We supply inspection systems to electricity companies, which install them in outdoor high-voltage yards.
We need a battery-driven patrol robot that photographs the equipment in daylight and in infrared, so that nobody has to walk the rounds.

1. 150 robots a year. Works cost is at most 14,000 euros each, with cameras. All tooling together may cost 60,000 euros.
2. It carries a 30x zoom camera and a 320 x 240 thermal camera. They must look all round, and from 25 degrees below level to 80 above, and return to a stored view within 0.2 degrees.
3. It works 5 hours on a charge at an average draw of 200 W, from a 24 V supply.
4. It patrols at 0.9 m/s or more, climbs and descends ramps of 15 degrees, and stays put on them without power.
5. With the cameras level and facing ahead, it is at most 950 mm long and 600 wide. In any pose it is at most 1,250 high. It weighs under 100 kg.
6. It follows the magnetic track and radio tags already laid in the yards, and turns round on a path 1.3 m wide.
7. It charges unattended at our dock, which stands to the left of the track. The dock has three contacts in a row, 13 mm apart and 250 mm above the ground. Nothing outside may be live away from the dock.
8. It lives in rain, dust and sun: IP55.
9. Yard staff share the paths. It must slow down for obstacles, stop when it touches one, and have an emergency stop.
10. The battery must be changed on site with the body's shell left on.
11. The maker is a metalworking shop with a small plastics side. Its gear hob cuts only plain cylindrical teeth.

# The design

**Standing on a slope**

The ramp sets most of the chassis. At the full 100 kg, 15 degrees pulls with 100 x 9.81 x sin 15 = 254 N. With two driven wheels of 250 mm, that is 254 x 0.125 / 2 = 16 N m each.

Car steering cannot turn round on a 1.3 m path. Four driven wheels can, but they scrub. With 480 mm between axles, 478 between wheels and a friction of 0.7, turning on the spot takes roughly 30 N m a side, nearly twice what the ramp asks, and it needs more motors. I take two driven wheels in front and two swivel casters behind, steered by unequal wheel speeds. The farthest corner of the tail is 540 back and 201 out, so the robot turns in a circle of 1.15 m.

Each wheel has a 200 W servo motor of 3,000 rpm behind a 36:1 planetary gearhead. It gives 0.64 x 36 x 0.9 = 20.7 N m and 1.09 m/s. A spring brake of 0.5 N m on each motor holds 2 x 0.5 x 36 = 36.0 N m in all. The ramp asks for 27.0 at the 85 kg I expect, and for 31.7 at 100. Brakes of 0.4 N m would hold 28.8, with only 7% in hand at 85 kg and nothing above 90.

A wheel hung straight on the gearhead would stand 101 mm from its face. With 379 N on the wheel, its share of the full 100 kg, that is 38 N m of bending in the gearbox. I give each wheel its own steel axle in two 6204 bearings, 22 mm between centres. The outer one carries 379 x 51 / 22 = 880 N, which is small for its size. A clamped and keyed coupling passes on the torque. The seats for both axle housings are bored in line after the frame is welded.

With the drive in front, a descent tries to lift the casters. I estimate the centre of mass at 108 behind the axle and 318 up, so the robot tips at atan(108/318) = 18.8 degrees, and at about 16.2 with the head turned back and raised. The 15 kg battery therefore lies low behind the axle, and the tail is floored with 8 mm steel plate of 7 kg. In aluminium that plate would be 4.5 kg lighter, and the first angle would fall to about 16 degrees. With the head turned back and raised it would then fail the ramp.

**Frame and body**

The frame is welded from 30 x 30 x 3 aluminium tube and laser-cut plate. Two bent-sheet legs stand on its rails and carry the camera mast through the roof, so the plastic body bears no load from the head.

The cost aim decides the body. An injection mould for a shell this long would use up the tooling money, and hand-laid laminate takes too much labour at 150 a year. The shell is rotationally moulded in HDPE with a 5 mm wall, and its openings are routed. HDPE moves with heat, so the shell hangs on the top pair of screws on each flank, and the other screws allow it 2 mm either way. Hatch and tail cover are vacuum-formed ASA of 3 mm. Each presses a 6.7 mm edge seal into a 5 mm gap, a squeeze of a quarter. The turret's cap and ring are printed in halves, since they close round the mast after it is bolted on.

**Aiming the cameras**

A tilt axis through the camera housing would balance it, but would need a wide fork with a second sealed drive in it. I put both drives in one sealed housing below, and let two arms carry the head above. The price is a moment. I estimate 7.2 kg at 145 above the tilt axis, or 10.2 N m when the head looks straight up.

Each axis has a 35 W motor, a 51:17 spur stage and a 75:1 worm. At 44% efficiency that gives 0.13 x 3 x 75 x 0.44 = 12.9 N m. The worm's lead angle is 3.6 degrees, so it locks itself and needs no brake. The hob cannot cut a throated wheel, so the two bronze wheels are bought. Play in the mesh is about 0.06 mm at a radius of 37.5, or 0.09 degrees, and a ring encoder reads each output directly.

The housing is sand-cast A356 with 5 mm walls. A pattern is cheap at this volume, and a die is not. Casting asks for draft on the sides and 2.5 mm of stock on the joint face and the underside, which are machined. The worm carriers are milled from block, because both bearing seats must be reamed in line.

**Dock and bumper**

Fixed contacts on the flank would stay out in the dirt. Three copper blades at 13 mm pitch ride instead in an acetal carriage, which a 150 N push rod moves out by 100 mm through a rubber flap. A diode module keeps the blades dead off the dock.

Ultrasonic sensors slow the robot to 0.3 m/s when something comes within 1 m. The foam bumper has 30 mm of sprung travel, and its switches trip after 1.5. From 0.3 m/s it uses 1.5 + 4.5 (15 ms) + 1,000 x 0.3² / (2 x 2) = 28.5 mm. The stop button ramps the wheels down, which takes 1.09 / 2 = 0.55 s, and power is cut at 0.7 s.

**Leads, assembly and service**

The leads of the wheel motors and the low sensors drop through four grommets in the deck. The head's leads rise through the mast to a slip ring, so panning never winds them. One cable goes on through the hollow tilt shaft and enters the camera case from below. The computer, network units and safety relay stand on a rubber-mounted tray in the tail, and the drivers, fuses and main board stand on the front deck.

The frame is filled first: casters, axle units, battery, tray, deck and pedestal. The shell is lowered over them, then come bumper and wheels, and last the pan-tilt unit, built on the bench, and the camera head. The body's leads are plugged in through the hatch and tail openings. To change the battery, its leads are unplugged through the hatch, the robot is set on a stand, and the battery is jacked down on its own tray.

**Check against the brief**

The cure for the lifting casters asked for under 4, and the tail's edge, the sensing at the bumper's ends and the laser scanner asked for under 9, are not yet in the model, and all four hold up its release.

1. Cost and tooling: not costed, and to be worked out before release against 14,000 euros each and 60,000 for all tooling. The two-motor drive, moulded shell, sand castings and printed turret serve them. The laser scanner asked for under 9 works against the first.
2. Camera range: met, with a full turn and 30 down to 90 up. Return within 0.2 degrees: to be tested, as bearings and mast add to the 0.09.
3. Five hours: 25.6 V x 50 Ah = 1,280 Wh, or 6.4 hours at 200 W. To be tested.
4. Speed: met, 1.09 m/s. Climbing torque: met. Tyre grip needs a friction of about 0.45, to be tested in the wet. Holding: met by the brakes, with 36.0 N m against 31.7 at 100 kg, but it needs the same grip. If power fails at speed, they slow 85 kg by 36.0 / 0.125 / 85 = 3.4 m/s², just above the 3.3 at which the casters lift (9.81 x 108 / 318), and well above the 2.9 with the head turned back and raised (9.81 x tan 16.2), so the casters will lift. The brakes must be made to bite more softly, or the centre of mass be moved back, and that stop is to be tried in both poses. Ramps with a sharp foot: met on tyres that keep their shape. The sensor box stands 66 above the ground and 245 ahead of the axle, where a ramp of 15 degrees has risen by 245 x tan 15 = 65.6 at most. As the wheel meets the ramp, 125 - 245 x sin 15 - 59 x cos 15 = 4.6 mm stay free, and the squash of the loaded tyres must be measured against that. At 48 the box would touch beyond 11.7 degrees. Reading from 66 is to be tested. Descents: met only with a limit. A full-rate stop lifts the casters beyond about 7.6 degrees, or 5 with the head turned back and raised, so steeper ramps are taken at 0.15 m/s with the head ahead. Even then I expect a small nod. There the drivers stop at 0.5 m/s², since at 15 degrees the casters lift above 0.7. The low speed keeps that stop within the bumper's stroke: 1.5 + 2.3 + 1,000 x 0.15² / (2 x 0.5) = 26.3 mm. From 0.2 m/s it would take 44.5. A centre of mass 6 mm farther forward would use up the difference, so it must be measured with the laser scanner fitted.
5. Size: met, at about 860 long, 546 wide and 1,100 high at worst. The tail's edge will make that 885 long. A half-raised head turned aside reaches about 340 from the pan axis, beyond the tyres, so it aims only at standstill. Mass: 85 kg estimated, to be weighed.
6. Turning: to be tested. With its edge, the tail's corner lies 570 back and 231 out, so the circle grows from 1.15 to 1.23 m and leaves 35 mm a side. Track and tag readers sit under the nose.
7. Dock: pitch met. The blades' top faces lie at 250, so their middle is 1.5 mm low. The blades reach 25 mm beyond the tyres, but only 20 beyond the wider bumper, and contact is to be tried. The buyer has yet to tell us the contacts' distance from the track and their play in height. If that play is under 1.5 mm, the arm must be raised. Dead off the dock: met by the diode.
8. IP55: to be tested. Head and pan unit are sealed all round. The body only sheds rain and drains below, so the units inside are sealed one by one. Sun: not shown. The heat under the shell, which has no fan, must be worked out, and the grades of HDPE and ASA chosen for ultraviolet light.
9. Slowing and emergency stop: to be tested. Stop on touch: missed in part. From 0.3 m/s the bumper's stroke is enough only if the 15 ms hold: 5 ms more would use up the last 1.5 mm. The delay must be measured, and the speed lowered if it is longer. The nose, 33 mm behind the bumper's front, then stays clear of a tall obstacle. At 23 mm it would still meet one at about 0.15 m/s. The bumper reaches 5 mm past the tyres, as nothing else senses what they run into. At full speed the stroke is too short if the sensors overlook something. The tail, which swings in a turn, senses nothing, and neither tyres nor bumper feel a push from the side. The tail needs an edge, at most 30 thick, that stops the wheels when touched. Its seat on a shell that moves with heat, its input to the drivers and the tail's speed in a turn have to be worked out, and so has a way to sense a push on the bumper's ends. A safety laser scanner made for outdoor use must back up the ultrasonics, with its place and cost still to be worked out.
10. Battery change: met, but it needs a stand and a jack. The stand must lift the robot itself, as 85 kg is too heavy for hands.
11. Maker: met for the hob, which cuts only the plain 17 and 51 teeth of the spur stages. Which mouldings and castings must be bought out is still to be settled with the maker.

One more weak spot is the left tilt boss of the housing, which has little margin against voids. The first casting is to be cut open there.

design.py (build123d, millimetres) builds the pieces and their assembly, and ends with product, the parts list, where each made piece names the folder of its shop programs. Its other words: bodies: what moves as one, the first standing still; joins: how the copies of a body hold; joints: a tree, each at 0 in the pose drawn; stops: copies that meet at the end of a range; couples: gears, screws, belts and cables; rolls: how it runs on the floor; springs: their two ends; cables: drawn only; order: each copy with the way it comes from, and how far; show: about six seconds of the product at work; along: threaded on before the wire is fixed; limbs: a latch, tab or flap that bends as part of its piece; yearly: how many are made in a year; spec: the ratings, loads, sizes and flows of such a product; drives: what moves each axis; tools: tool points with their payload. Part 1 of 5:

FILE: design.py
"""Substation inspection robot: two driven wheels, two casters, and a pan-tilt head with a zoom and a thermal camera.

x is forward, y to the robot's left, z up; the origin lies on the ground under the drive axle.
"""

import math
from functools import cache

from build123d import *


LOW = (Align.CENTER, Align.CENTER, Align.MIN)
X, Y, Z = Vector(1, 0, 0), Vector(0, 1, 0), Vector(0, 0, 1)
SIDES = (-1, 1)
PITCH = {2.5: 0.45, 3: 0.5, 4: 0.7, 5: 0.8, 6: 1, 8: 1.25, 10: 1.5, 12: 1.75}
CLEAR = {2.5: 2.9, 3: 3.4, 4: 4.5, 5: 5.5, 6: 6.6, 8: 9, 10: 11}
SLEEVE_D, WASHER_T = 9, 1.6  # steel sleeves carry the M6 screws' load through plastic, and washers hold it
CLINCH_HOLE = {3: 4.2, 4: 5.4, 5: 6.4, 6: 8.7}


def tan(degrees):
    return math.tan(math.radians(degrees))


def polar(radius, degrees):
    return radius * math.cos(math.radians(degrees)), radius * math.sin(math.radians(degrees))


def circle_of(count, diameter, first=0):
    """Places on a bolt circle."""
    return [polar(diameter / 2, first + 360 * k / count) for k in range(count)]


def grid(width, height, at=(0, 0)):
    """The four corners of a rectangular hole pattern."""
    return [(at[0] + a * width / 2, at[1] + b * height / 2) for a in SIDES for b in SIDES]


# ---------------------------------------------------------------- sizes: axes
AXLE_Z, TYRE_D, TYRE_W, TRACK = 125, 250, 58, 478
PAN_X = -80
TILT_X, TILT_Z = -112, 805

# ---------------------------------------------------------------- sizes: shell and its covers
SHELL_WALL, SHELL_HALF, SHELL_EDGE, SHELL_BLEND, SHELL_PLAY = 5, 201, 16, 8, 3
NOSE_X, TAIL_X, CAB_X = 282, -540, -232
SKIRT_Z, ROOF_Z, KNEE_Z, NOSE_SLOPE = 150, 545, 243, 60
LEDGE_Z, LEDGE_SLOPE = 246, 12
HUMP_HALF, HUMP_Z, HUMP_SLOPE, HUMP_DRAFT = 140, 347, 31, 3
ARCH_R, ARCH_Y, ARCH_CUT_R, ARCH_BLEND = 156, 266, 143, 16
TURRET_A, TURRET_B, TURRET_Z, TURRET_LEAN, TURRET_HOLE = 173, 95, 583, 12, 140
DOME_AT, DOME_BOSS_D, DOME_Z = (80, 150), 58, 562
COVER_T, COVER_GAP, GASKET_T, SEAM = 3, 5, 6.7, 2  # the gap under a cover is a gutter round its seal; spacers set it, and so the squeeze
RIB_L, RIB_SIZE, RIB_T, RIB_Y = 190, 15, 2, 92  # angles keep the covers flat on their seals
REBATE = COVER_T + COVER_GAP
HATCH_HALF, HATCH_Z0, HATCH_Z1, HATCH_R = 176, 196, 497, 24
HATCH_SCREW_Y, HATCH_SCREW_Z = 157, (470, 216)
SONAR_Y, SONAR_Z, SONAR_D, SONAR_BEZEL_D = 126, (452, 315), 20, 27
GRIP_W, GRIP_Z0, GRIP_Z1, GRIP_BAR_Z = 100, 432, 470, 454
LID_X, LID_Z, LID_SCREW = -298, 312, (-342, 371)
GRILLE_AT, GRILLE_W, GRILLE_H, LOUVRES, LOUVRE_W, LOUVRE_PITCH = (PAN_X, 391), 110, 138, 13, 3, 10
TOWER_SCREWS = [(PAN_X + s * dx, z) for dx, z in ((30, 481), (114, 312)) for s in (-1, 1)]
SKIRT_SCREWS = [(-354, 172), (189, 164)]
FLOAT_D = 13  # the shell hangs on the top pair of screws of each flank; at the others it may grow or shrink by 2 under wide washers
WHIP_X, WHIP_Y, MIC_Z = -401, 170, 514
STICK_X, STICK_Y, STICK_Z = 184, -218, 298
PORT_X, PORT_Z, PORT_W, PORT_H, PORT_LIP, PORT_FLANGE = 196, 250, 70, 36, 1.5, 4  # the charging arm comes out of the left flank
BUTTON_Y, BUTTON_Z = 163, (504, 440)  # stop button and main switch, high on the back of the left shoulder
BUMPER_X, BUMPER_T, BUMPER_HALF, BUMPER_Z0, BUMPER_Z1, BUMPER_BACK, BUMPER_DRAFT = 315, 18, 273, 108, 186, 238, 1.2
BUMPER_SCREW_Y, BUMPER_SCREW_Z, BUMPER_TRAVEL = 172, 140, 30
NOTCH_X, NOTCH_Z = BUMPER_X - BUMPER_T - BUMPER_TRAVEL - 15, BUMPER_Z1 + 2  # the bumper and its bar run in under the nose
RING_H, CAP_H, CAP_WALL, COLLAR_D, COLLAR_Z, CAP_SCREW_X, CAP_SINK, BIB_T, CAP_TAB = 10, 30, 3, 146, 650, 138, 10, 3, 6
CAP_Z = TURRET_Z + RING_H

# ---------------------------------------------------------------- sizes: frame and what it carries
FRAME_HALF, PLATE_T, TUBE, TUBE_WALL, TUBE_R, RAIL_TOP = SHELL_HALF - SHELL_WALL - SHELL_PLAY, 8, 30, 3, 2, 200
RAIL_OUT = FRAME_HALF - PLATE_T
RAIL_Y, RAIL_IN, RAIL_Z, RAIL_LOW = RAIL_OUT - TUBE / 2, RAIL_OUT - TUBE, RAIL_TOP - TUBE / 2, RAIL_TOP - TUBE
RAIL_X0, RAIL_X1, CROSS_X = -520, 214, (-505, -215, -35)
FLOOR_Z, FLOOR_T, FLOOR_X0, FLOOR_X1, FLOOR_NOSE = 60, 3, -198, 45, (100, 150)
FLOOR_JOINT_X, LEDGER, LEDGER_PITCH = -50, (132, 24), 50  # behind the joint, the floor is the battery's tray and unbolts
TAIL_FLOOR_T, TAIL_LEDGER_X, TAIL_SCREW, EDGE_GAP = 8, -302, (-488, 60), 5  # floor and deck stop short of the shell's ends by the gap
RIVET_NUT_D, RIVET_NUT_L = 9, 13
LEG_T, LEG_TOP, LEG_FOOT_X, LEG_HEAD_W, LEG_BOLT_X, BRIDGE_BOLT = 4, 500, (-210, 50), 110, (-185, 25), 76
POST_D, POST_CIRCLE, POST_Z0, POST_Z1, POST_SPIGOT = 20, 96, LEG_TOP + PLATE_T, 632, (13, 3)
SPEAKER_D, SPEAKER_CIRCLE = 92, 108
BATTERY, BATTERY_X, STRAP_W, STRAP_T, PAD_T = (138, 306, 230), -124, 80, 2, 12
BATTERY_TOP = FLOOR_Z + FLOOR_T + BATTERY[2]
STRAP_TOP = BATTERY_TOP + PAD_T * 2 / 3 + STRAP_T  # the battery squeezes the strap's foam pad by a third
BOX_X, BOX_Z, BOX_T, BOX_BOLT_X = (133, 245), 66, 2, (152, 194)  # high enough for the foot of a ramp of 15 degrees
TRACK_SENSOR_X, TAG_READER_X = 222, 170
DECK_T, DECK_X, DECK_BOLT_X, SPLASH_X, SPLASH_H = 3, (-21, NOSE_X - REBATE - SHELL_WALL - EDGE_GAP), (70, 132), 150, 96
DECK_TOP = RAIL_TOP + DECK_T
BUFFER_D, BUFFER_H, BUFFER_Y = 25, 20, 90
TRAY_T, TRAY_HALF, TRAY_X, TRAY_H = 2, 125, (-520, -200), 22
TRAY_Z = RAIL_TOP + BUFFER_H
# Bought boxes as (x, y, length, width, height); two M4 screws hold each from below, and a servo driver from above, by its ears.
TRAY_UNITS = {"Computer": (-385, -56, 180, 120, 55), "Radio bridge": (-438, 64, 80, 100, 30), "Network switch": (-355, 64, 60, 100, 28), "Amplifier": (-285, 64, 50, 80, 25),
              "Safety relay": (-258, -56, 46, 100, 30)}
DECK_UNITS = {"Right servo": (45, -118, 90, 36, 76), "Left servo": (45, 118, 90, 36, 76), "Contactor": (124, -62, 40, 56, 58), "Fuse block": (124, 2, 40, 56, 30), "Converter": (124, 76, 40, 76, 28),
              "Charge diode": (159, 62, 24, 60, 18)}
EAR_L, EAR_T, BOARD_COVER_H, BOARD_COVER_WALL, MEMBRANE_T, BATTERY_PLUG = 12, 3, 32, 2.5, 2, (45, -100)
MAIN_BOARD, MAIN_BOARD_AT, BOARD_T, BOARD_EDGE, STANDOFF_H = (90, 130), (42, 0), 1.6, 5, 12
# The main board's sockets, in a row along each edge, as (x, y, ways, diameter of the lead).
SOCKET_X, SOCKET_Y = 38, 58
MAIN_SOCKETS = {
    **{name: (SOCKET_X, *rest) for name, *rest in (("Track sensor", -47, 4, 4), ("Contactor", -31, 3, 6), ("Push rod", -18, 2, 3), ("Supply", -2, 4, 6), ("Nose switches", 17, 2, 2), ("Dome", 30, 2, 3),
                                                   ("Tag reader", 45, 4, 4))},
    **{name: (-SOCKET_X, *rest) for name, *rest in (("Computer", -47, 4, 5), ("Slip ring", -27.5, 5, 7), ("Safety relay", -8.5, 4, 4), ("Sonars", 9.5, 5, 3), ("Main switch", 28, 4, 3), ("Battery", 45, 4, 3))},
    "Right servo": (-4, -SOCKET_Y, 8, 4), "Right bumper": (18, -SOCKET_Y, 3, 3), "Left servo": (-4, SOCKET_Y, 8, 4), "Left bumper": (18, SOCKET_Y, 3, 3), "Home switch": (-23, SOCKET_Y, 3, 3)}
CASTER_X, CASTER_Y, CASTER_D, CASTER_TRAIL, CASTER_HOLES, CASTER_PLATE_T = -445, 154, 125, 35, (80, 60), 10
CASTER_TOP = RAIL_LOW - CASTER_PLATE_T
BAR_T, BAR_HALF, BAR_Z, BAR_RUBBER, BUSH_L, FLAG_T = 10, 240, (113, 181), 2, 24, 3
PROBE_L, PROBE_Z, PROBE_GAP = 30, 161, 1  # a bumper switch sees its flag at rest, and loses it after 1.5 of the stroke
BAR_X = BUMPER_X - BUMPER_T - BAR_T
BUSH_X = RAIL_X1 + PLATE_T + 2  # the face of the bush's flange
FLAG_X = BUSH_X - BUSH_L

# ---------------------------------------------------------------- sizes: drive units, as distances from the middle plane
GEAR_RATIO, MOTOR_Y, GEARHEAD_Y, GEAR_FACE, GEAR_CIRCLE, GEAR_SHAFT = 36, 6, 80, 138, 70, 18
HOUSING_D, FLANGE_D, FLANGE_CIRCLE, FLANGE_Y, HOUSING_END = 82, 112, 97, FRAME_HALF + 8, 226
WHEEL_BEARING, BEARING_Y, SPACER_L, JOURNAL_D = (20, 47, 14), (181, 203), 8, 20.01  # m5
COLLAR_Y, HUB_Y, HUB_FACE, COUPLING_Y, AXLE_Y = 217, 228, 241, (142, 174), (160, 262)
COUPLING_D, COUPLING_SLIT, CLAMP_X, CLAMP_SEAT, COUPLING_SCREW_Y, BRAKE_Y = 44, 2, -16, 6, (150, 166), MOTOR_Y + 21
RIM_D, RIM_FLANGE_D, RIM_Y, DISC_T, RIM_PILOT, RIM_CIRCLE, RIM_WINDOWS, RIM_SWAGE = 152, 167, (212, 266), 5, 44, 62, 7, 2

# ---------------------------------------------------------------- sizes: charging arm
ARM_STROKE, CARRIAGE_W, CARRIAGE_T, CARRIAGE_Y, ROD_D, ROD_KEY_Y = 100, 62, 14, (42, 171), 16, 53
BLADE_W, BLADE_T, BLADE_Y, BLADE_PITCH, BLADE_SCREW_Y, NOSE_SWITCH_X = 9, 3, (140, 193), 13, 152, 24
GUIDE_W, GUIDE_Y, GUIDE_BOLT, GUIDE_BOLT_Y, SEAT_PIN_Y = 98, (128, 178), 40, (145, 164), -170
GUIDE_T = PORT_Z - DECK_TOP - BUFFER_H
GUIDE_STEP, GUIDE_SINK = 33, 8
FLAP_W, FLAP_H, FLAP_T, FLAP_SLIT = 65, 14.5, 1, 0.8
HOME_Y, HOME_GAP, TARGET_W, TARGET_Y, TARGET_T, TARGET_SCREW = 140, 0.7, 40, (131, 146), 2.5, (13, 141)  # the home switch looks down on a steel plate in the carriage

# ---------------------------------------------------------------- sizes: pan-tilt unit, x of the housing measured from the pan axis, of the brackets and platform from the drive axle
PAN_HALF, PAN_WALL, PAN_Z0, PAN_Z1, PAN_REAR, PAN_FRONT, PAN_SLOPE = 92, 5, 686, 858, -85, 60, 23
TILT_DX = TILT_X - PAN_X
COVER_HALF, COVER_ENDS, COVER_H, COVER_WALL, COVER_SCREWS, COVER_RUBBER = 90, (2, 186), 34, 4, grid(152, 151, (0, 89.5)), 1
RUBBER_GAP = 0.8 * COVER_RUBBER  # the gaskets are squeezed by a fifth
BASE_D, BASE_Z, NECK_D, NECK_CIRCLE, SLIP_CIRCLE = 120, POST_Z1 + 10, 56, 42, 35
PAN_BEARING, PAN_BEARING_Z, PAN_SEAL, NECK_COVER_CIRCLE, ENCODER_T = (35, 62, 14), (690, 711), (42, 55, 7), 80, 7
PAN_SEAT_Z, PAN_SEAT_D, PAN_WHEEL_Z, SPINDLE_TOP, SPINDLE_BORE = 725, 28, 737, 752, 15
TILT_BEARING, TILT_BEARING_Y, TILT_SEAL, TILT_CAP_CIRCLE, TILT_WHEEL_Y, TILT_BORE = (20, 42, 12), 73, (25, 35, 6), 52, 57, 11
MODULE, WORM_PITCH_D, WHEEL_TEETH, WHEEL_W, PINION_TEETH, SPUR_TEETH, BACKLASH = 1, 16, 75, 10, 17, 51, 0.08
LEAD_ANGLE = math.degrees(math.asin(MODULE / WORM_PITCH_D))
WORM_LEAD = round(math.pi * MODULE / math.cos(math.radians(LEAD_ANGLE)), 3)
WORM_CENTRES = round((WORM_PITCH_D + WHEEL_TEETH * WORM_LEAD / math.pi) / 2 + 0.05, 1)
SPUR_CENTRES = MODULE * (PINION_TEETH + SPUR_TEETH) / 2
WORM_BEARING, WORM_SHIM, WORM_THREAD, CHEEK_REAR, CHEEK_FRONT, SPUR_X = (8, 22, 7), 0.3, (-45, 14), (-72, -60), (26, 36), (39, 47)
# A carrier stands on three machined points: a fitted bolt and a screw in front, a pin behind. Swung about the bolt, it sets the mesh by 0.2 either way
CARRIER_BOLT, CARRIER_SCREW, CARRIER_PIN, FITTED_D, SWING_HOLE = (-20.5, -25), (-20.5, 48.5), (-19, -6), 6, 6.4
CARRIER_X, CARRIER_RIB, CARRIER_WEB, LUG_X, LUG_R = (-26, 14), (-11, 15), (-18.5, 36), (-8, 8), 6
RETAINER_SCREWS, SERVO_CIRCLE, ENCODER_PLUG_D = [(-13, -8), (9, 13)], 26, 6.5
HEAD_BOARD, HEAD_BOARD_AT = (56, 80), (0, 768)
HEAD_SOCKETS = {"Power": (7.5, -1.5, 3), "Slip ring": (-4.5, 8.5, 6), "Camera": (-10, -14, 8), "Pan motor": (-19, 3, 6), "Tilt motor": (14, -24, 6), "Pan encoder": (19, -4, 4), "Tilt encoder": (-19, 22, 4)}
ARM_Y, ARM_T, ARM_FOOT_Z, ARM_SCREW_X, WEIGHT_SCREWS = 97, 12, 694, (-126, -92), [(-118, 753), (-118, 708)]
DUCT_T, DUCT_Z, DUCT_SCREW = 13, 780, (-108, 840)
PLATFORM_X, PLATFORM_T, HEAD_Z, HEAD_SCREWS = (-162, -52), 12, 888, grid(86, 176, (-107, 0))

# ---------------------------------------------------------------- sizes: camera head
HOOD_HALF, HOOD_T, HOOD_Z0, HOOD_EAVE, HOOD_CROWN, HOOD_R = 117, 2, 893, 1032, 9, 14
HOOD_SIDE = [(-272, HOOD_Z0), (22, HOOD_Z0), (30, 953), (52, 998), (56, 1012), (56, 1050), (-290, 1050), (-290, 968)]
HOOD_SCREW_X, HOOD_SCREW_Z, CASE_T, CASE_X, CASE_TOP = (-263, 9), 902, 3, (-268, 14), 975
FACE_X, FACE_SPIGOT_X, BACK_T, CHIN = 28, 4, 10, 16
FACE_POCKET_H, BACK_WALL, HOOD_FOAM, WIPER_SEAL = 18, 2.5, (9, 4.5), (4, 8, 2)
WIPER_Z, MASK_R, MASK_T, BOSS_R, BOSS_H, WIPER_T, BLADE_LIP = 904, 103, 3, 30, 2, 6, (9.5, 1)
LENS_Y, LENS_Z, WINDOW_D, LAMP_Y, LAMP_Z, LAMP_D = 53, 945, 54, 91, 997, 30
POD_Y, POD_Z, POD_D, POD_X, POD_CAP_L, POD_CIRCLE = 160, 955, 80, (-136, -93, -12), 28, 64
POD_SCREW_X, POD_BOLT_X, POD_CABLE_X, POD_PLATE_T = (-84, -52), (-141, -68), -68, 4
POD_PORT, POD_SOCKET_L, POD_PLUG_L = 12, 18, 18  # each pod plugs through the hood into a socket that lies flush in the case
SHELF_X, SHELF_Z, CAMERA_SCREW_X, GROMMET_AT, VIDEO_UNIT = (-160, -54), 914, (-115, -70), (-222, -60), (-212, 35, 70, 100, 30)


# ---------------------------------------------------------------- helpers
def along(at, way):
    """The place at which a piece's z axis points that way."""
    return Plane(Vector(at), z_dir=Vector(way)).location


def side_plane(y):
    """A plane for sketches in (x, z) at that y; it extrudes toward -y."""
    return Plane.XZ.offset(-y)


def outline(corners, inset=0):
    """A face from corners (x, y, radius), counter-clockwise, moved inward by inset; the radii follow."""
    points, radii, n = [], [], len(corners)
    for k, corner in enumerate(corners):
        before, here, after = (Vector(corners[j % n][:2]) for j in (k - 1, k, k + 1))
        a, b = (here - before).normalized(), (after - here).normalized()
        points.append(here + Z.cross(a + b) * (inset / (1 + a.dot(b))))
        radii.append(corner[2] - inset * math.copysign(1, a.cross(b).Z) if len(corner) > 2 and corner[2] else 0)
    face = Face(Wire.make_polygon(points))
    for point, radius in zip(points, radii):
        if radius > 0:
            face = face.fillet_2d(radius, [face.vertices().sort_by_distance(point)[0]])
    return face


def prism(face, plane, length):
    """That face, laid on the plane and extruded along its normal."""
    return Solid.extrude(plane * face, plane.z_dir * length)


def block(x0, x1, y0, y1, z0, z1):
    return Solid.make_box(abs(x1 - x0), abs(y1 - y0), abs(z1 - z0), Plane((min(x0, x1), min(y0, y1), min(z0, z1))))


def rod(d, at, way, length):
    return Solid.make_cylinder(d / 2, length, Plane(Vector(at), z_dir=Vector(way)))


def turned(profile):
    """The solid that a profile of (radius, z) gives about z."""
    return Solid.revolve(Plane.XZ * Face(Wire.make_polygon(profile)), 360, Axis.Z)


def hole(at, way, d, depth, **more):
    """One hole: its mouth, its way into the piece, and tap, through, ream, sink or counterbore (d, depth) if it has them."""
    return dict(at=Vector(at), way=Vector(way).normalized(), d=d, depth=depth, **more)


def hole_depth(h):
    """The depth at full diameter: a blind thread has room for the tap's lead."""
    return h["depth"] + (3 * PITCH[h["d"]] if h.get("tap") and not h.get("through") else 0)


def drill(holes):
    """Cuts holes in the piece that is being built."""
    tools = []
    for h in holes:
        r, depth = h["d"] / 2, h["depth"]
        mouth = [(0, -0.5), (r, -0.5)]
        if "sink" in h:
            mouth = [(0, -0.5), (h["sink"] / 2, -0.5), (h["sink"] / 2, 0), (r, h["sink"] / 2 - r)]
        if "counterbore" in h:
            wide, deep = h["counterbore"]
            mouth = [(0, -0.5), (wide / 2, -0.5), (wide / 2, deep), (r, deep)]
        end = [(r, depth), (0, depth)]
        if h.get("tap") and not h.get("through"):
            core = r - PITCH[h["d"]] / 2
            end = [(r, depth), (core, depth), (core, hole_depth(h)), (0, hole_depth(h) + core * tan(31))]
        tools.append(along(h["at"], h["way"]) * turned(mouth + end))
    add(tools, mode=Mode.SUBTRACT)


def folded(path, t, plane, length, radius=None):
    """Sheet of thickness t whose outer face follows the path, with the metal on its left; every corner is a bend."""
    radius = radius or t
    points = [Vector(p) for p in path]
    ways = [(b - a).normalized() for a, b in zip(points, points[1:])]
    outer, inner = [(*path[0],)], [tuple(points[0] + Z.cross(ways[0]) * t)[:2]]
    for point, a, b in zip(points[1:], ways, ways[1:]):
        left = a.cross(b).Z > 0
        outer.append((point.X, point.Y, radius + t * left))
        inner.append((*tuple(point + Z.cross(a + b) * (t / (1 + a.dot(b))))[:2], radius + t * (not left)))
    outer.append((*path[-1],))
    inner.append(tuple(points[-1] + Z.cross(ways[-1]) * t)[:2])
    return prism(outline(outer + inner[::-1]), plane, length)


def rounded(x0, x1, y0, y1, radius):
    return outline([(x0, y0, radius), (x1, y0, radius), (x1, y1, radius), (x0, y1, radius)])


def ring(bore, outside, z0, z1, edge=0.0):
    """The profile of a ring, with lead-in chamfers of that size."""
    r, big, e = bore / 2, outside / 2, edge
    if not e:
        return [(r, z0), (big, z0), (big, z1), (r, z1)]
    return [(r + e, z0), (big - e, z0), (big, z0 + e), (big, z1 - e), (big - e, z1), (r + e, z1), (r, z1 - e), (r, z0 + e)]


def keyseat(d, width, depth, z, length):
    """The pocket for a parallel key on the +x side of a shaft along z."""
    with BuildSketch() as slot:
        SlotOverall(length, width, rotation=90)
    return prism(slot.face(), Plane.YZ.offset(d / 2 - depth).shift_origin((d / 2 - depth, 0, z)), width + 0.0)


def keyway(reach, width, z0, z1):
    return block(0, reach, -width / 2, width / 2, z0, z1)


def half_tooth(r, teeth, helix=0.0, thicker=-BACKLASH):
    """Half the angle that an involute tooth of MODULE, 20 degrees, takes up at that radius."""
    slant = math.cos(math.radians(helix))
    pitch, pressure = teeth * MODULE / slant / 2, math.atan(tan(20) / slant)
    a = math.acos(min(pitch * math.cos(pressure) / r, 1))
    return math.degrees((math.pi * MODULE / 2 / slant + thicker) / 2 / pitch + math.tan(pressure) - pressure - math.tan(a) + a)


def gear_face(teeth):
    """A spur wheel with a tooth on +x."""
    pitch = teeth * MODULE / 2
    base, tip, root = pitch * math.cos(math.radians(20)), pitch + MODULE, pitch - 1.25 * MODULE

    def half(r):
        return half_tooth(r, teeth)

    low, edges = max(base, root), []
    for k in range(teeth):
        turn = 360 * k / teeth
        up, down = ([polar(r, turn + s * half(r)) for r in (low, (low + tip) / 2, tip)] for s in SIDES)
        foot, heel, toe = polar(root, turn - half(low)), polar(root, turn + half(low)), polar(root, turn + 360 / teeth - half(low))
        edges += [Edge.make_three_point_arc(*up), Edge.make_line(up[2], down[2]), Edge.make_three_point_arc(*down[::-1]), Edge.make_line(heel, toe)]
        if low > root:
            edges += [Edge.make_line(foot, up[0]), Edge.make_line(down[0], heel)]
    return Face(Wire(edges))


# ---------------------------------------------------------------- shell and covers
def nose_x(z):
    """How far forward the nose lies at that height."""
    return NOSE_X - max(z - KNEE_Z, 0) / tan(NOSE_SLOPE)


def ledge_z(x):
    return LEDGE_Z + (x - TAIL_X) * tan(LEDGE_SLOPE)


def hump_z(x):
    return HUMP_Z + (x - TAIL_X) * tan(HUMP_SLOPE)


WHIP_Z, LEDGE_OUT = ledge_z(WHIP_X), Vector(-tan(LEDGE_SLOPE), 0, 1).normalized()
NOSE_OUT = Vector(math.sin(math.radians(NOSE_SLOPE)), 0, math.cos(math.radians(NOSE_SLOPE)))
HUMP_OUT = Vector(-tan(HUMP_SLOPE), 0, 1).normalized()


def rounded_slab(corners, half, inset, draft=0):
    """A side outline between two flanks, with all but its bottom edges rounded."""
    with BuildPart() as slab:
        add(prism(outline(corners, inset), side_plane(half + 20), 2 * half + 40))
        for s in SIDES:
            split(bisect_by=Plane((0, s * half, LID_SCREW[1]), X, (0, s, tan(draft))).offset(-inset), keep=Keep.BOTTOM)
        rims = [e for f in slab.faces() if abs(f.normal_at().Y) > 0.9 for e in f.edges() if e.center().Z > SKIRT_Z + inset + 1]
        fillet(rims, SHELL_EDGE - inset)
    return slab.part


@cache
def cab_form(inset):
    """Nose, roof, flanks and tail ledges."""
    return rounded_slab([(TAIL_X, SKIRT_Z), (NOSE_X, SKIRT_Z), (NOSE_X, KNEE_Z, 70), (nose_x(ROOF_Z), ROOF_Z, 50), (CAB_X, ROOF_Z, 20),
                         (CAB_X, ledge_z(CAB_X), 22), (TAIL_X, LEDGE_Z, 17)], SHELL_HALF, inset)


@cache
def hump_form(inset):
    """The narrow, sloping tail."""
    top = TAIL_X + (ROOF_Z - 3 - HUMP_Z) / tan(HUMP_SLOPE)
    return rounded_slab([(TAIL_X, SKIRT_Z), (PAN_X, SKIRT_Z), (PAN_X, ROOF_Z - 3, 20), (top, ROOF_Z - 3, 30), (TAIL_X, HUMP_Z, 20)], HUMP_HALF, inset, HUMP_DRAFT)


def hatch_zone(grow):
    """The front hatch's outline as seen from ahead."""
    return prism(rounded(-HATCH_HALF - grow, HATCH_HALF + grow, HATCH_Z0 - grow, HATCH_Z1 + grow, HATCH_R + grow), Plane.YZ.offset(100), 250)


def lid_zone(grow):
    """The tail cover's outline as seen from the side."""
    rise = (LID_X - TAIL_X) * tan(LEDGE_SLOPE)
    corners = [(TAIL_X - 20, LID_Z - 20 * tan(LEDGE_SLOPE)), (LID_X, LID_Z + rise, 18), (LID_X, ROOF_Z), (TAIL_X - 20, ROOF_Z)]
    return prism(outline(corners, -grow), side_plane(SHELL_HALF), 2 * SHELL_HALF)


def turret_form(inset):
    """The oval plinth on the roof; it leans out toward its foot."""
    with BuildPart() as plinth:
        for z in (TURRET_Z - 100, TURRET_Z - inset):
            out = (TURRET_Z - z) * tan(TURRET_LEAN) - inset / math.cos(math.radians(TURRET_LEAN))
            with BuildSketch(Plane((PAN_X, 0, z))):
                Ellipse(TURRET_A + out, TURRET_B + out)
        loft()
        if inset:
            fillet(plinth.faces().sort_by(Axis.Z)[-1].edges(), 3)
    return plinth.part


def blended(body, other, radius):
    """Both as one, with a fillet where they meet."""
    both = (body + other).solid()
    return both.fillet(radius, [e for e in new_edges(body, other, combined=both) if e.center().Z > LEDGE_Z - 16])


def rebated(body, zone, form, inset):
    """With the step that a cover lies in; inside, the powder rounds the step's foot."""
    step = (zone(inset) - form(inset + REBATE)).solid()
    step = step.fillet(inset + 3, new_edges(zone(inset), form(inset + REBATE), combined=step))
    cut = (body - step).solid()
    return cut.fillet(2, new_edges(body, step, combined=cut)) if inset else cut


@cache
def shell_form(inset):
    """The closed body that the mould gives, or with inset its inside."""
    body = blended(blended(cab_form(inset), hump_form(inset), SHELL_BLEND + inset), turret_form(inset), SHELL_BLEND + inset)
    boss = rod(DOME_BOSS_D - 2 * inset, (*DOME_AT, ROOF_Z - 30), Z, DOME_Z - inset - ROOF_Z + 30)
    body = blended(body, boss.fillet(2 + inset / 5, boss.edges().sort_by(Axis.Z)[-1:]), 4 + inset)
    with BuildPart() as form:
        add(rebated(rebated(body, hatch_zone, cab_form, inset), lid_zone, hump_form, inset))
        for s in SIDES:
            r, y = ARCH_R - inset, SHELL_HALF - inset
            foot = outline([(0, y - 2), (r + 30, y - 2), (r + 30, y), (r, y, ARCH_BLEND + inset), (r, ARCH_Y - inset, 8 - inset), (0, ARCH_Y - inset)])
            arch = along((0, 0, AXLE_Z), Y * s) * Rot(0, 0, 90) * Solid.revolve(Plane.XZ * foot, 360, Axis.Z)
            add(arch & block(-300, 300, -300, 300, SKIRT_Z + inset, 400))
    return form.part


def on_nose(y, z, under=0):
    """A point of the nose's skin and the way into it."""
    out = NOSE_OUT if z > KNEE_Z else X
    return Vector(nose_x(z), y, z) - out * under, -out


HATCH_SCREWS = [(s * HATCH_SCREW_Y, z) for z in HATCH_SCREW_Z for s in SIDES]
SONARS = [(s * SONAR_Y, z) for z in SONAR_Z for s in SIDES]
STICK_SCREWS = [(STICK_X, STICK_Z - 18), (STICK_X + 16, STICK_Z - 40)]


FRONT_WINDOW, FRONT_WINDOW_SIZE = Plane(on_nose(0, KNEE_Z + 48, REBATE)[0], Y, NOSE_OUT), (289, 222)
TAIL_WINDOW, TAIL_WINDOW_SIZE = Plane(Vector(TAIL_X + 28, 0, hump_z(TAIL_X + 28)) - HUMP_OUT * REBATE, -Y, HUMP_OUT), (220, 226)


def service_window(size, grow=0):
    return rounded(-size[0] / 2 - grow, size[0] / 2 + grow, -grow, size[1] + grow, 12 + grow)


def shell_holes():
    """All that is drilled in the jig; the holes of 6 take heat-set inserts."""
    holes = [hole((x, s * SHELL_HALF, z), -Y * s, SLEEVE_D if (x, z) in TOWER_SCREWS[:2] else FLOAT_D, 7) for x, z in TOWER_SCREWS + SKIRT_SCREWS for s in SIDES]
    holes += [hole(*on_nose(y, z, REBATE), 6, 7) for y, z in HATCH_SCREWS]
    holes += [hole(h["at"] + h["way"] * REBATE, h["way"], 6, 7) for h in lid_holes()]
    holes += [hole((WHIP_X, s * WHIP_Y, WHIP_Z), -LEDGE_OUT, 12.5, 7) for s in SIDES]
    holes += [hole((x, -SHELL_HALF, z), Y, CLEAR[4], 7) for x, z in STICK_SCREWS]
    holes += [hole((STICK_X, -SHELL_HALF, STICK_Z - 32), Y, 8, 7), hole(*on_nose(0, MIC_Z), 12.5, 7), hole((*DOME_AT, DOME_Z), -Z, 22.5, 7)]
    holes += [hole((CAB_X, BUTTON_Y, z), X, 22.5, 7) for z in BUTTON_Z]
    holes += [hole((PAN_X + s * CAP_SCREW_X, 0, TURRET_Z), -Z, 6, 7) for s in SIDES]
    return holes


def shell_windows():
    """The routed openings, each as (plane, face, depth): the plane lies on the shell's outer face, and the cut goes against its normal."""
    deep = SHELL_WALL + 2.5
    reach, mouth = (math.sqrt(r ** 2 - (SKIRT_Z - AXLE_Z) ** 2) for r in (ARCH_R, ARCH_CUT_R))
    flank = [(TAIL_X, SHELL_HALF, SHELL_EDGE), (-reach, SHELL_HALF, ARCH_BLEND), (-reach, ARCH_Y, 8.7), (reach, ARCH_Y, 8.7), (reach, SHELL_HALF, ARCH_BLEND), (NOSE_X, SHELL_HALF, SHELL_EDGE)]
    under = outline([(x, -y, r) for x, y, r in flank] + flank[::-1], SHELL_WALL - 0.5)
    windows = [(Plane((0, 0, SKIRT_Z), X, -Z), under + Face.make_rect(2 * mouth, 2 * ARCH_Y + 30), deep)]
    windows += [(Plane((0, s * ARCH_Y, AXLE_Z), X, Y * s), Face(Wire.make_circle(ARCH_CUT_R)), deep) for s in SIDES]
    windows.append((Plane((PAN_X, 0, TURRET_Z), X, Z), Face(Wire.make_circle(TURRET_HOLE / 2)), deep))
    windows += [(FRONT_WINDOW, service_window(FRONT_WINDOW_SIZE), deep), (TAIL_WINDOW, service_window(TAIL_WINDOW_SIZE), deep)]
    windows.append((Plane((PORT_X, SHELL_HALF, PORT_Z), X, Y), rounded(-PORT_W / 2, PORT_W / 2, -PORT_H / 2, PORT_H / 2, 5), deep))
    return windows


def grille_plane(side):
    return Plane((GRILLE_AT[0], side * SHELL_HALF, GRILLE_AT[1]), X, Y * side)


def grille_face():
    with BuildSketch() as oval:
        Ellipse(GRILLE_W / 2, GRILLE_H / 2)
    return oval.face()


def louvres():
    """Height and half length of each louvre's centre line."""
    heights = [(k - (LOUVRES - 1) / 2) * LOUVRE_PITCH for k in range(LOUVRES)]
    return [(h, round(GRILLE_W / 2 * math.sqrt(1 - (2 * h / GRILLE_H) ** 2) - 5)) for h in heights]


def make_shell():
    with BuildPart() as shell:
        add(shell_form(0))
        add(shell_form(SHELL_WALL), mode=Mode.SUBTRACT)
        add([prism(face, plane.offset(-depth), depth + 1) for plane, face, depth in shell_windows()], mode=Mode.SUBTRACT)
        add(block(NOTCH_X, NOSE_X + 1, -ARCH_Y, ARCH_Y, SKIRT_Z - 1, NOTCH_Z), mode=Mode.SUBTRACT)
        for s in SIDES:
            add(prism(grille_face(), grille_plane(s), -1), mode=Mode.SUBTRACT)
            with BuildSketch(grille_plane(s)):
                for height, half in louvres():
                    with Locations((0, height)):
                        SlotCenterToCenter(2 * half, LOUVRE_W)
            extrude(amount=-SHELL_WALL - 1, mode=Mode.SUBTRACT)
        drill(shell_holes())
    return shell.part


def grip_pocket(inset):
    floor = nose_x(GRIP_Z1) - 13
    with BuildPart() as pocket:
        with BuildSketch(Plane.YZ.offset(floor - inset)):
            with Locations((0, (GRIP_Z0 + GRIP_Z1) / 2)):
                RectangleRounded(GRIP_W + 2 * inset - 4, GRIP_Z1 - GRIP_Z0 + 2 * inset - 4, 5 + inset)
        extrude(amount=60, taper=-4)
        fillet(pocket.faces().sort_by(Axis.X)[0].edges(), 3 + inset)
    return pocket.part


def hatch_form(inset):
    """What the hatch is drawn over: the nose's outline with the grip's pocket."""
    side = [(60, 150), (NOSE_X, 150), (NOSE_X, KNEE_Z, 70), (nose_x(560), 560), (60, 560)]
    plain, pocket = prism(outline(side, inset), side_plane(HATCH_HALF + 20), 2 * HATCH_HALF + 40), grip_pocket(inset)
    form = (plain - pocket).solid()
    return form.fillet(COVER_T + 1 - inset, new_edges(plain, pocket, combined=form))


def hatch_holes():
    return [hole(*on_nose(y, z), CLEAR[5], 6) for y, z in HATCH_SCREWS]


def make_front_hatch():
    with BuildPart() as hatch:
        add(hatch_form(0) - hatch_form(COVER_T))
        add(hatch_zone(-SEAM), mode=Mode.INTERSECT)
        add([rod(SONAR_BEZEL_D + 0.4, (100, y, z), X, 200) for y, z in SONARS], mode=Mode.SUBTRACT)
        drill(hatch_holes())
    return hatch.part


def make_grip_bar():
    """It closes the top of the hatch's pocket, flush with the skin; the fingers hook behind it."""
    skin = Plane(on_nose(0, GRIP_BAR_Z)[0], Y, NOSE_OUT)
    with BuildPart() as bar:
        add(grip_pocket(0))
        split(bisect_by=skin, keep=Keep.BOTTOM)
        split(bisect_by=Plane.XY.offset(GRIP_BAR_Z), keep=Keep.TOP)
        fillet(bar.faces().filter_by(skin)[0].edges().sort_by(Axis.Z)[0], 1.5)
        add(grip_pocket(-2.5).split(skin.offset(-4), Keep.BOTTOM), mode=Mode.SUBTRACT)
    return bar.part


def edge_seal(size):
    """It grips the rim of a service opening and stands above the gutter as a lip; the cover squeezes its bulb by a quarter."""
    w = SHELL_WALL
    section = outline([(-2.4, -w - 2, 2), (2.5, -w - 2, 1), (2.5, -w), (0.1, -w), (0.1, 0), (6.5, 0), (6.5, GASKET_T, 2.5), (-2.4, GASKET_T, 2.5)])
    return Solid.sweep(Plane((0, 0, 0), -Y, -X) * section, service_window(size).outer_wire())


def make_cover_rib():
    with BuildPart() as rib:
        add(prism(outline([(0, 0), (RIB_SIZE, 0), (RIB_SIZE, RIB_T), (RIB_T, RIB_T), (RIB_T, RIB_SIZE), (0, RIB_SIZE)]), Plane.YZ.offset(-RIB_L / 2), RIB_L))
    return rib.part


def lid_holes():
    flanks = [hole((LID_SCREW[0], s * HUMP_HALF, LID_SCREW[1]), (0, -s, -tan(HUMP_DRAFT)), CLEAR[5], 6) for s in SIDES]
    return flanks + [hole((TAIL_X, s * 90, LID_Z + 13), X, CLEAR[5], 6) for s in SIDES]  # the rear pair


def make_tail_cover():
    with BuildPart() as lid:
        add(hump_form(0) - hump_form(COVER_T))
        add(lid_zone(-SEAM), mode=Mode.INTERSECT)
        edge = Vector(LID_X - SEAM, 0, hump_z(LID_X - SEAM) - COVER_T / HUMP_OUT.Z)
        split(bisect_by=Plane(edge, z_dir=Y.cross(LEDGE_OUT)), keep=Keep.BOTTOM)  # sheared square to its lower edge
        drill(lid_holes())
    return lid.part


def make_bumper():
    """A bar with a short return at each end, of polyurethane foam with a closed skin; it is glued on its backing bar."""
    x, y, t = BUMPER_X, BUMPER_HALF, BUMPER_T
    half = [(x - t, y - t, 8), (BUMPER_BACK, y - t, 7), (BUMPER_BACK, y, 7), (x, y, 10)]
    plan, middle = [(a, -b, r) for a, b, r in half] + half[::-1], (BUMPER_Z0 + BUMPER_Z1) / 2
    with BuildPart() as bumper:
        for z in (BUMPER_Z0, BUMPER_Z1):
            add(Solid.make_loft([(Pos(0, 0, level) * outline(plan, abs(level - middle) * tan(BUMPER_DRAFT))).outer_wire() for level in (middle, z)], ruled=True))
        fillet([e for f in bumper.faces().filter_by(Plane.XY) for e in f.edges()], 5)
        add(prism(rounded(-BAR_HALF, BAR_HALF, *BAR_Z, 4), Plane.YZ.offset(x - t), 3))  # the flat land for the glue
        drill([hole((x, s * BUMPER_SCREW_Y, BUMPER_SCREW_Z), -X, 14, t + 1) for s in SIDES])
    return bumper.part


@cache
def cap_form(inset):
    """The turret's crown: an oval with a round shoulder, rising to the collar."""
    rows = [(0, 2), (8, 4), (15, 8), (21, 15), (25, 26), (28, 42)]  # height, and how far in from the plinth's edge
    with BuildPart() as cap:
        for k, (z, back) in enumerate(rows):
            steep = math.atan2(rows[min(k + 1, 5)][0] - rows[max(k - 1, 0)][0], rows[min(k + 1, 5)][1] - rows[max(k - 1, 0)][1])
            with BuildSketch(Plane((PAN_X, 0, CAP_Z + z - inset * (math.cos(steep) if k else 0.3)))):
                Ellipse(TURRET_A - back - inset * math.sin(steep), TURRET_B - back * 0.55 - inset * math.sin(steep))
        loft()
    return cap.part


def turret_half(side, start=0.4):
    return block(PAN_X + side * start, PAN_X + side * 250, -150, 150, 500, 700)


def turret_cap(side):
    r, z = COLLAR_D / 2, COLLAR_Z
    collar = outline([(r - 11, CAP_Z + 18), (r - 4, CAP_Z + 18), (r - 4, z - 19), (r, z - 15, 3), (r, z, 6), (r - 11, z, 2)])
    x = PAN_X + side * CAP_SCREW_X
    with BuildPart() as cap:
        add(cap_form(0) - cap_form(CAP_WALL))
        add(rod(2 * r - 15, (PAN_X, 0, CAP_Z), Z, 60), mode=Mode.SUBTRACT)
        add(Pos(PAN_X, 0, 0) * Rot(0, 0, -side * 90 - 10) * Solid.revolve(Plane.XZ * collar, 200, Axis.Z))
        add(rod(16, (x, 0, CAP_Z), Z, 24))
        with Locations([(PAN_X, s * (TURRET_B - 3), TURRET_Z + 0.8) for s in SIDES]):  # a tab between the ends of the rings
            Box(2 * CAP_TAB, 6, RING_H + 1, align=LOW)
        add(turret_half(side), mode=Mode.INTERSECT)
        drill([hole((x, 0, CAP_Z + CAP_H), -Z, CLEAR[5], CAP_H + 1, counterbore=(10.5, CAP_SINK))])
    return cap.part


def make_front_cap():
    return turret_cap(1)


def make_rear_cap():
    return turret_cap(-1)


def turret_ring(side):
    """Half of the red band under the cap; the front one has the pointed bib."""
    x = PAN_X + side * CAP_SCREW_X
    with BuildPart() as ring:
        with BuildSketch(Plane((PAN_X, 0, TURRET_Z))):
            Ellipse(TURRET_A, TURRET_B)
            Ellipse(TURRET_A - 10, TURRET_B - 10, mode=Mode.SUBTRACT)
            with Locations((side * (CAP_SCREW_X + 10), 0)):
                Rectangle(38, 18)
        extrude(amount=RING_H)
        if side > 0:
            bib = outline([(-36, TURRET_Z + 2), (-18, TURRET_Z - 4, 20), (0, TURRET_Z - 40, 10), (18, TURRET_Z - 4, 20), (36, TURRET_Z + 2), (36, TURRET_Z + 4), (-36, TURRET_Z + 4)])
            skin = Pos(BIB_T + 0.4, 0, 0) * turret_form(0) - Pos(0.4, 0, 0) * turret_form(0)
            add(skin & prism(bib, Plane.YZ, 150))
            with BuildSketch(Plane((PAN_X, 0, TURRET_Z))):
                with Locations((BIB_T + 0.4, 0)):
                    Ellipse(TURRET_A, TURRET_B)
                Ellipse(TURRET_A - 5, TURRET_B - 5, mode=Mode.SUBTRACT)
                with Locations((TURRET_A, 0)):
                    Rectangle(60, 64, mode=Mode.INTERSECT)
            extrude(amount=RING_H)
        add(turret_half(side, CAP_TAB + 0.4), mode=Mode.INTERSECT)
        drill([hole((x, 0, CAP_Z), -Z, CLEAR[5], RING_H + 1)])
    return ring.part


def make_front_ring():
    return turret_ring(1)


def make_rear_ring():
    return turret_ring(-1)


def make_antenna_bracket():
    side = [(STICK_X - 13, STICK_Z - 54, 4), (STICK_X + 42, STICK_Z - 54, 4), (STICK_X + 42, STICK_Z - 42, 4), (STICK_X + 16, STICK_Z, 4), (STICK_X - 13, STICK_Z, 4)]
    with BuildPart() as bracket:
        add(prism(outline(side), side_plane(-SHELL_HALF), 32))
        fillet(bracket.faces().sort_by(Axis.Y)[0].edges(), 3)
        drill([hole((STICK_X, STICK_Y, STICK_Z), -Z, 9.2, 36), hole((STICK_X, -SHELL_HALF, STICK_Z - 32), -Y, 8, 19)])
        drill([hole((x, -SHELL_HALF, z), -Y, 5, 8) for x, z in STICK_SCREWS])
    return bracket.part


# ---------------------------------------------------------------- frame: aluminium tube and plate, MIG welded
def tube(x0, x1):
    with BuildSketch() as section:
        RectangleRounded(TUBE, TUBE, TUBE_R)
        Rectangle(TUBE - 2 * TUBE_WALL, TUBE - 2 * TUBE_WALL, mode=Mode.SUBTRACT)
    return prism(section.face(), Plane.YZ.offset(x0), x1 - x0)


def rail_holes(side):
    """For rivet nuts: the pedestal and the deck on top, the sensor box on the inner side."""
    top = [hole((x, 0, TUBE / 2), -Z, RIVET_NUT_D, 5) for x in LEG_BOLT_X + DECK_BOLT_X]
    return top + [hole((x, -side * TUBE / 2, 0), Y * side, RIVET_NUT_D, 5) for x in BOX_BOLT_X] + [hole((RAIL_X1 - 14, 0, -TUBE / 2), Z, 4, 5)]


def rail(side):
    with BuildPart() as part:
        add(tube(RAIL_X0, RAIL_X1))
        drill(rail_holes(side))
    return part.part


def make_right_rail():
    return rail(-1)


def make_left_rail():
    return rail(1)


def cross_holes():
    return [hole((x, 0, TUBE / 2), -Z, RIVET_NUT_D, 5) for x in (-BUFFER_Y, 0, BUFFER_Y)]


def make_cross_tube():
    with BuildPart() as part:
        add(tube(-RAIL_IN, RAIL_IN))
        drill(cross_holes())
    return part.part


def side_plate_holes():
    return [hole((x, AXLE_Z + z, PLATE_T), -Z, 6, PLATE_T, tap=True, through=True) for x, z in circle_of(4, FLANGE_CIRCLE, 45)]


def make_side_plate():
    with BuildPart() as plate:
        with BuildSketch():
            add(outline([(FLOOR_X0 - 2, FLOOR_Z - 2, 6), (FLOOR_X1 + 4, FLOOR_Z - 2, 10), (FLOOR_NOSE[0] + 5, FLOOR_NOSE[1], 10), (FLOOR_NOSE[0] + 5, RAIL_TOP - 6, 4), (FLOOR_X0 - 2, RAIL_TOP - 6, 4)]))
            with Locations((0, AXLE_Z)):
                Circle(HOUSING_D / 2, mode=Mode.SUBTRACT)
        extrude(amount=PLATE_T)
        drill(side_plate_holes())
    return plate.part


def make_floor_pan():
    with BuildPart() as pan:
        add(folded([(FLOOR_JOINT_X, FLOOR_Z), (FLOOR_X1, FLOOR_Z), FLOOR_NOSE], FLOOR_T, side_plane(RAIL_OUT), 2 * RAIL_OUT))
        drill([hole((0, s * 60, FLOOR_Z), Z, 8, FLOOR_T + 1) for s in SIDES])  # drains
        drill([hole((0, s * BRAKE_Y, FLOOR_Z), Z, 12, FLOOR_T + 1) for s in SIDES])  # a hex key reaches the brakes' hand release
    return pan.part


BATTERY_LEDGERS, TAIL_LEDGERS = [(BATTERY_X, s * (RAIL_OUT - LEDGER[1] / 2)) for s in SIDES], [(TAIL_LEDGER_X, s * RAIL_Y) for s in SIDES]
BATTERY_SCREWS, TAIL_SCREWS = ([(x + k * LEDGER_PITCH, y) for x, y in places for k in (-1, 0, 1)] for places in (BATTERY_LEDGERS, TAIL_LEDGERS))
TAIL_SCREWS += [(TAIL_SCREW[0], s * TAIL_SCREW[1]) for s in SIDES]


def ledger_holes():
    return [hole((k * LEDGER_PITCH, 0, CASTER_PLATE_T), -Z, 6, CASTER_PLATE_T, tap=True, through=True) for k in (-1, 0, 1)]


def make_ledger():
    with BuildPart() as bar:
        with BuildSketch():
            RectangleRounded(*LEDGER, 2)
        extrude(amount=CASTER_PLATE_T)
        drill(ledger_holes())
    return bar.part


def make_battery_tray():
    """With its plug pulled through the hatch and the side plates on a stand, the battery is jacked down on this tray."""
    with BuildPart() as tray:
        path = [(FLOOR_X0, RAIL_LOW - 1), (FLOOR_X0, FLOOR_Z), (FLOOR_JOINT_X - 1, FLOOR_Z), (FLOOR_JOINT_X - 1, RAIL_LOW - 1)]
        add(folded(path, FLOOR_T, side_plane(RAIL_OUT - 1), 2 * RAIL_OUT - 2))
        drill([hole((*at, FLOOR_Z), Z, 7, FLOOR_T + 1) for at in BATTERY_SCREWS])
    return tray.part


def tail_floor_holes():
    return [hole((*at, TAIL_FLOOR_T), -Z, 7, TAIL_FLOOR_T, through=True) for at in TAIL_SCREWS]

def make_tail_floor():
    """Steel plate, which keeps the casters down on a descent. With both casters turned outward it comes off, and bares the screws of the units above."""
    x0, x1, y, corner = TAIL_X + SHELL_WALL + EDGE_GAP, FLOOR_X0 - 3, FRAME_HALF, SHELL_EDGE - SHELL_WALL - SHELL_PLAY
    with BuildPart() as floor:
        with BuildSketch():
            add(outline([(x0, -y, corner), (x1, -y, 2), (x1, y, 2), (x0, y, corner)]))
            with Locations([(CASTER_X, s * (CASTER_Y + 10)) for s in SIDES]):
                RectangleRounded(104, 104, 8, mode=Mode.SUBTRACT)
        extrude(amount=TAIL_FLOOR_T)
        drill(tail_floor_holes())
    return floor.part


def caster_plate_holes():
    threads = [(at, 8) for s in SIDES for at in grid(*CASTER_HOLES, (0, s * CASTER_Y))] + [((TAIL_SCREW[0] - CASTER_X, s * TAIL_SCREW[1]), 6) for s in SIDES]
    return [hole((*at, CASTER_PLATE_T), -Z, d, CASTER_PLATE_T, tap=True, through=True) for at, d in threads]


def make_caster_plate():
    with BuildPart() as plate:
        with BuildSketch():
            RectangleRounded(112, 2 * FRAME_HALF, 6)
            RectangleRounded(60, 170, 15, mode=Mode.SUBTRACT)
        extrude(amount=CASTER_PLATE_T)
        drill(caster_plate_holes())
    return plate.part


def front_plate_holes():
    bushes = [hole((s * BUMPER_SCREW_Y, BUMPER_SCREW_Z, PLATE_T), -Z, 14, PLATE_T, through=True, ream=True) for s in SIDES]
    return bushes + [hole((s * BUMPER_SCREW_Y, PROBE_Z, PLATE_T), -Z, 12, PLATE_T, tap=True, through=True, pitch=1) for s in SIDES]


def make_front_plate():
    with BuildPart() as plate:
        with BuildSketch():
            add(rounded(-RAIL_OUT - 4, RAIL_OUT + 4, BUMPER_SCREW_Z - 18, RAIL_TOP, 4))
            with Locations([(s * 56, PROBE_Z) for s in SIDES]):
                RectangleRounded(92, 40, 12, mode=Mode.SUBTRACT)
        extrude(amount=PLATE_T)
        drill(front_plate_holes())
    return plate.part


def tab_holes():
    return [hole((0, 0, PLATE_T), -Z, 6, PLATE_T, tap=True, through=True)]


def make_shell_tab():
    with BuildPart() as tab:
        with BuildSketch():
            add(rounded(-22, 22, -10, 22, 3))
        extrude(amount=PLATE_T)
        drill(tab_holes())
    return tab.part


def leg_holes():
    return [hole((PAN_X + x, FRAME_HALF, GRILLE_AT[1] + z), -Y, 4, LEG_T, tap=True, through=True) for x, z in circle_of(4, SPEAKER_CIRCLE, 45)]


def make_pedestal_leg():
    """Drawn as the left one; the right one is the same piece turned about the pan axis."""
    (x0, x1), w = LEG_FOOT_X, LEG_HEAD_W / 2
    side = [(x0, RAIL_TOP), (x1, RAIL_TOP), (x1, 330, 10), (PAN_X + w, LEG_TOP - 28, 10), (PAN_X + w, LEG_TOP), (PAN_X - w, LEG_TOP), (PAN_X - w, LEG_TOP - 28, 10), (x0, 330, 10)]
    with BuildPart() as leg:
        add(folded([(RAIL_IN, RAIL_TOP), (FRAME_HALF, RAIL_TOP), (FRAME_HALF, LEG_TOP), (RAIL_IN, LEG_TOP)], LEG_T, Plane.YZ.offset(x0), x1 - x0, 5))
        add(prism(outline(side), side_plane(FRAME_HALF), 50), mode=Mode.INTERSECT)
        with BuildSketch(side_plane(FRAME_HALF)):
            with Locations(GRILLE_AT):
                Circle(SPEAKER_D / 2)
            with Locations(TOWER_SCREWS):
                Circle(CLINCH_HOLE[6] / 2)
        extrude(amount=LEG_T, mode=Mode.SUBTRACT)
        drill(leg_holes() + [hole((x, RAIL_Y, RAIL_TOP), Z, 7, LEG_T + 1) for x in LEG_BOLT_X])
        drill([hole((PAN_X + s * BRIDGE_BOLT / 2, RAIL_Y, LEG_TOP), -Z, CLINCH_HOLE[6], LEG_T + 1) for s in SIDES])
    return leg.part


def make_bridge():
    with BuildPart() as plate:
        with BuildSketch():
            RectangleRounded(LEG_HEAD_W, 2 * RAIL_OUT - 4, 6)
            Circle(20, mode=Mode.SUBTRACT)
            with Locations(circle_of(4, POST_CIRCLE, 45)):
                Circle(CLEAR[8] / 2, mode=Mode.SUBTRACT)
            with Locations(grid(BRIDGE_BOLT, 2 * RAIL_Y)):
                Circle(3.5, mode=Mode.SUBTRACT)
            with Locations([(0, s * 105) for s in SIDES]):
                RectangleRounded(50, 80, 15, mode=Mode.SUBTRACT)
        extrude(amount=PLATE_T)
    return plate.part


POST_L = POST_Z1 - POST_Z0
SPIGOT_R, POST_END = POST_SPIGOT[0] / 2 - 0.02, POST_L + POST_SPIGOT[1]  # the spigots put the pan unit back where it was
POST = [(0, 0), (POST_D / 2 - 0.5, 0), (POST_D / 2, 0.5), (POST_D / 2, POST_L - 0.5), (POST_D / 2 - 0.5, POST_L), (SPIGOT_R, POST_L), (SPIGOT_R, POST_END - 0.6), (SPIGOT_R - 0.6, POST_END), (0, POST_END)]
POST_HOLES = [hole((0, 0, 0), Z, 8, 20, tap=True), hole((0, 0, POST_END), -Z, 8, 22, tap=True)]


def make_post():
    with BuildPart() as post:
        add(turned(POST))
        drill(POST_HOLES)
    return post.part


def make_battery_strap():
    x0, x1, z = BATTERY_X - BATTERY[0] / 2 - STRAP_T - 1, BATTERY_X + BATTERY[0] / 2 + STRAP_T + 1, STRAP_TOP
    path = [(CROSS_X[2] + 12, RAIL_TOP + STRAP_T), (x1, RAIL_TOP + STRAP_T), (x1, z), (x0, z), (x0, RAIL_TOP + STRAP_T), (CROSS_X[1] - 12, RAIL_TOP + STRAP_T)]
    with BuildPart() as strap:
        add(folded(path, STRAP_T, side_plane(STRAP_W / 2), STRAP_W))
        drill([hole((x, 0, RAIL_TOP), Z, 7, STRAP_T + 1) for x in CROSS_X[1:]])
    return strap.part


def unit_screws(unit):
    """The two screws of a bought box lie along its longer side."""
    x, y, length, width, _ = unit
    return [(x + s * (length / 2 - 10), y) if length > width else (x, y + s * (width / 2 - 10)) for s in SIDES]


TRACK_SENSOR, TAG_READER = (TRACK_SENSOR_X, 0, 26, 280, 30), (TAG_READER_X, 0, 56, 120, 26)


def make_sensor_box():
    (x0, x1), y, t = BOX_X, RAIL_IN, BOX_T
    with BuildPart() as box:
        add(folded([(-y, RAIL_TOP - 3), (-y, BOX_Z), (y, BOX_Z), (y, RAIL_TOP - 3)], t, Plane.YZ.offset(x0 + 2 * t + 1), x1 - x0 - 4 * t - 2))
        add(folded([(x0, RAIL_LOW - 4), (x0, BOX_Z), (x1, BOX_Z), (x1, BUMPER_SCREW_Z - 20)], t, side_plane(y - 2 * t - 1), 2 * y - 4 * t - 2))
        add(block(RAIL_X1 - 4, x1, -y, y, BUMPER_SCREW_Z - 20, RAIL_TOP), mode=Mode.SUBTRACT)
        with BuildSketch(Plane.XY.offset(BOX_Z)):
            for x, _, length, width, _ in (TRACK_SENSOR, TAG_READER):
                with Locations((x, 0)):
                    RectangleRounded(length - 12, width - 44, 4)
        extrude(amount=t, mode=Mode.SUBTRACT)
        drill([hole((*at, BOX_Z), Z, CLEAR[4], t + 1) for unit in (TRACK_SENSOR, TAG_READER) for at in unit_screws(unit)])
        drill([hole((x, s * y, RAIL_Z), -Y * s, 7, t + 1) for x in BOX_BOLT_X for s in SIDES])
    return box.part


def board_holes(size, at=(0, 0)):
    return grid(size[0] - 2 * BOARD_EDGE, size[1] - 2 * BOARD_EDGE, at)


SEAT_SCREWS = [(PORT_X + x, SEAT_PIN_Y + 24) for x in (-16, 10)]
GUIDE_BUFFERS = [(PORT_X + s * GUIDE_BOLT, GUIDE_BOLT_Y[0]) for s in SIDES]
DECK_WAYS = grid(70, 164, (45, 0))
BOARD_COVER = [size + 2 + 2 * BOARD_COVER_WALL for size in MAIN_BOARD]
COVER_EARS = grid(BOARD_COVER[0] + EAR_L - 1, 84)
DECK_UNIT_SCREWS = [at for name, unit in DECK_UNITS.items() if "servo" not in name for at in unit_screws(unit)]
SERVO_SCREWS = [(x + s * (length + EAR_L) / 2, y) for name, (x, y, length, _, _) in DECK_UNITS.items() if "servo" in name for s in SIDES]
BOARD_COVER_SCREWS = [(MAIN_BOARD_AT[0] + x, MAIN_BOARD_AT[1] + y) for x, y in COVER_EARS]
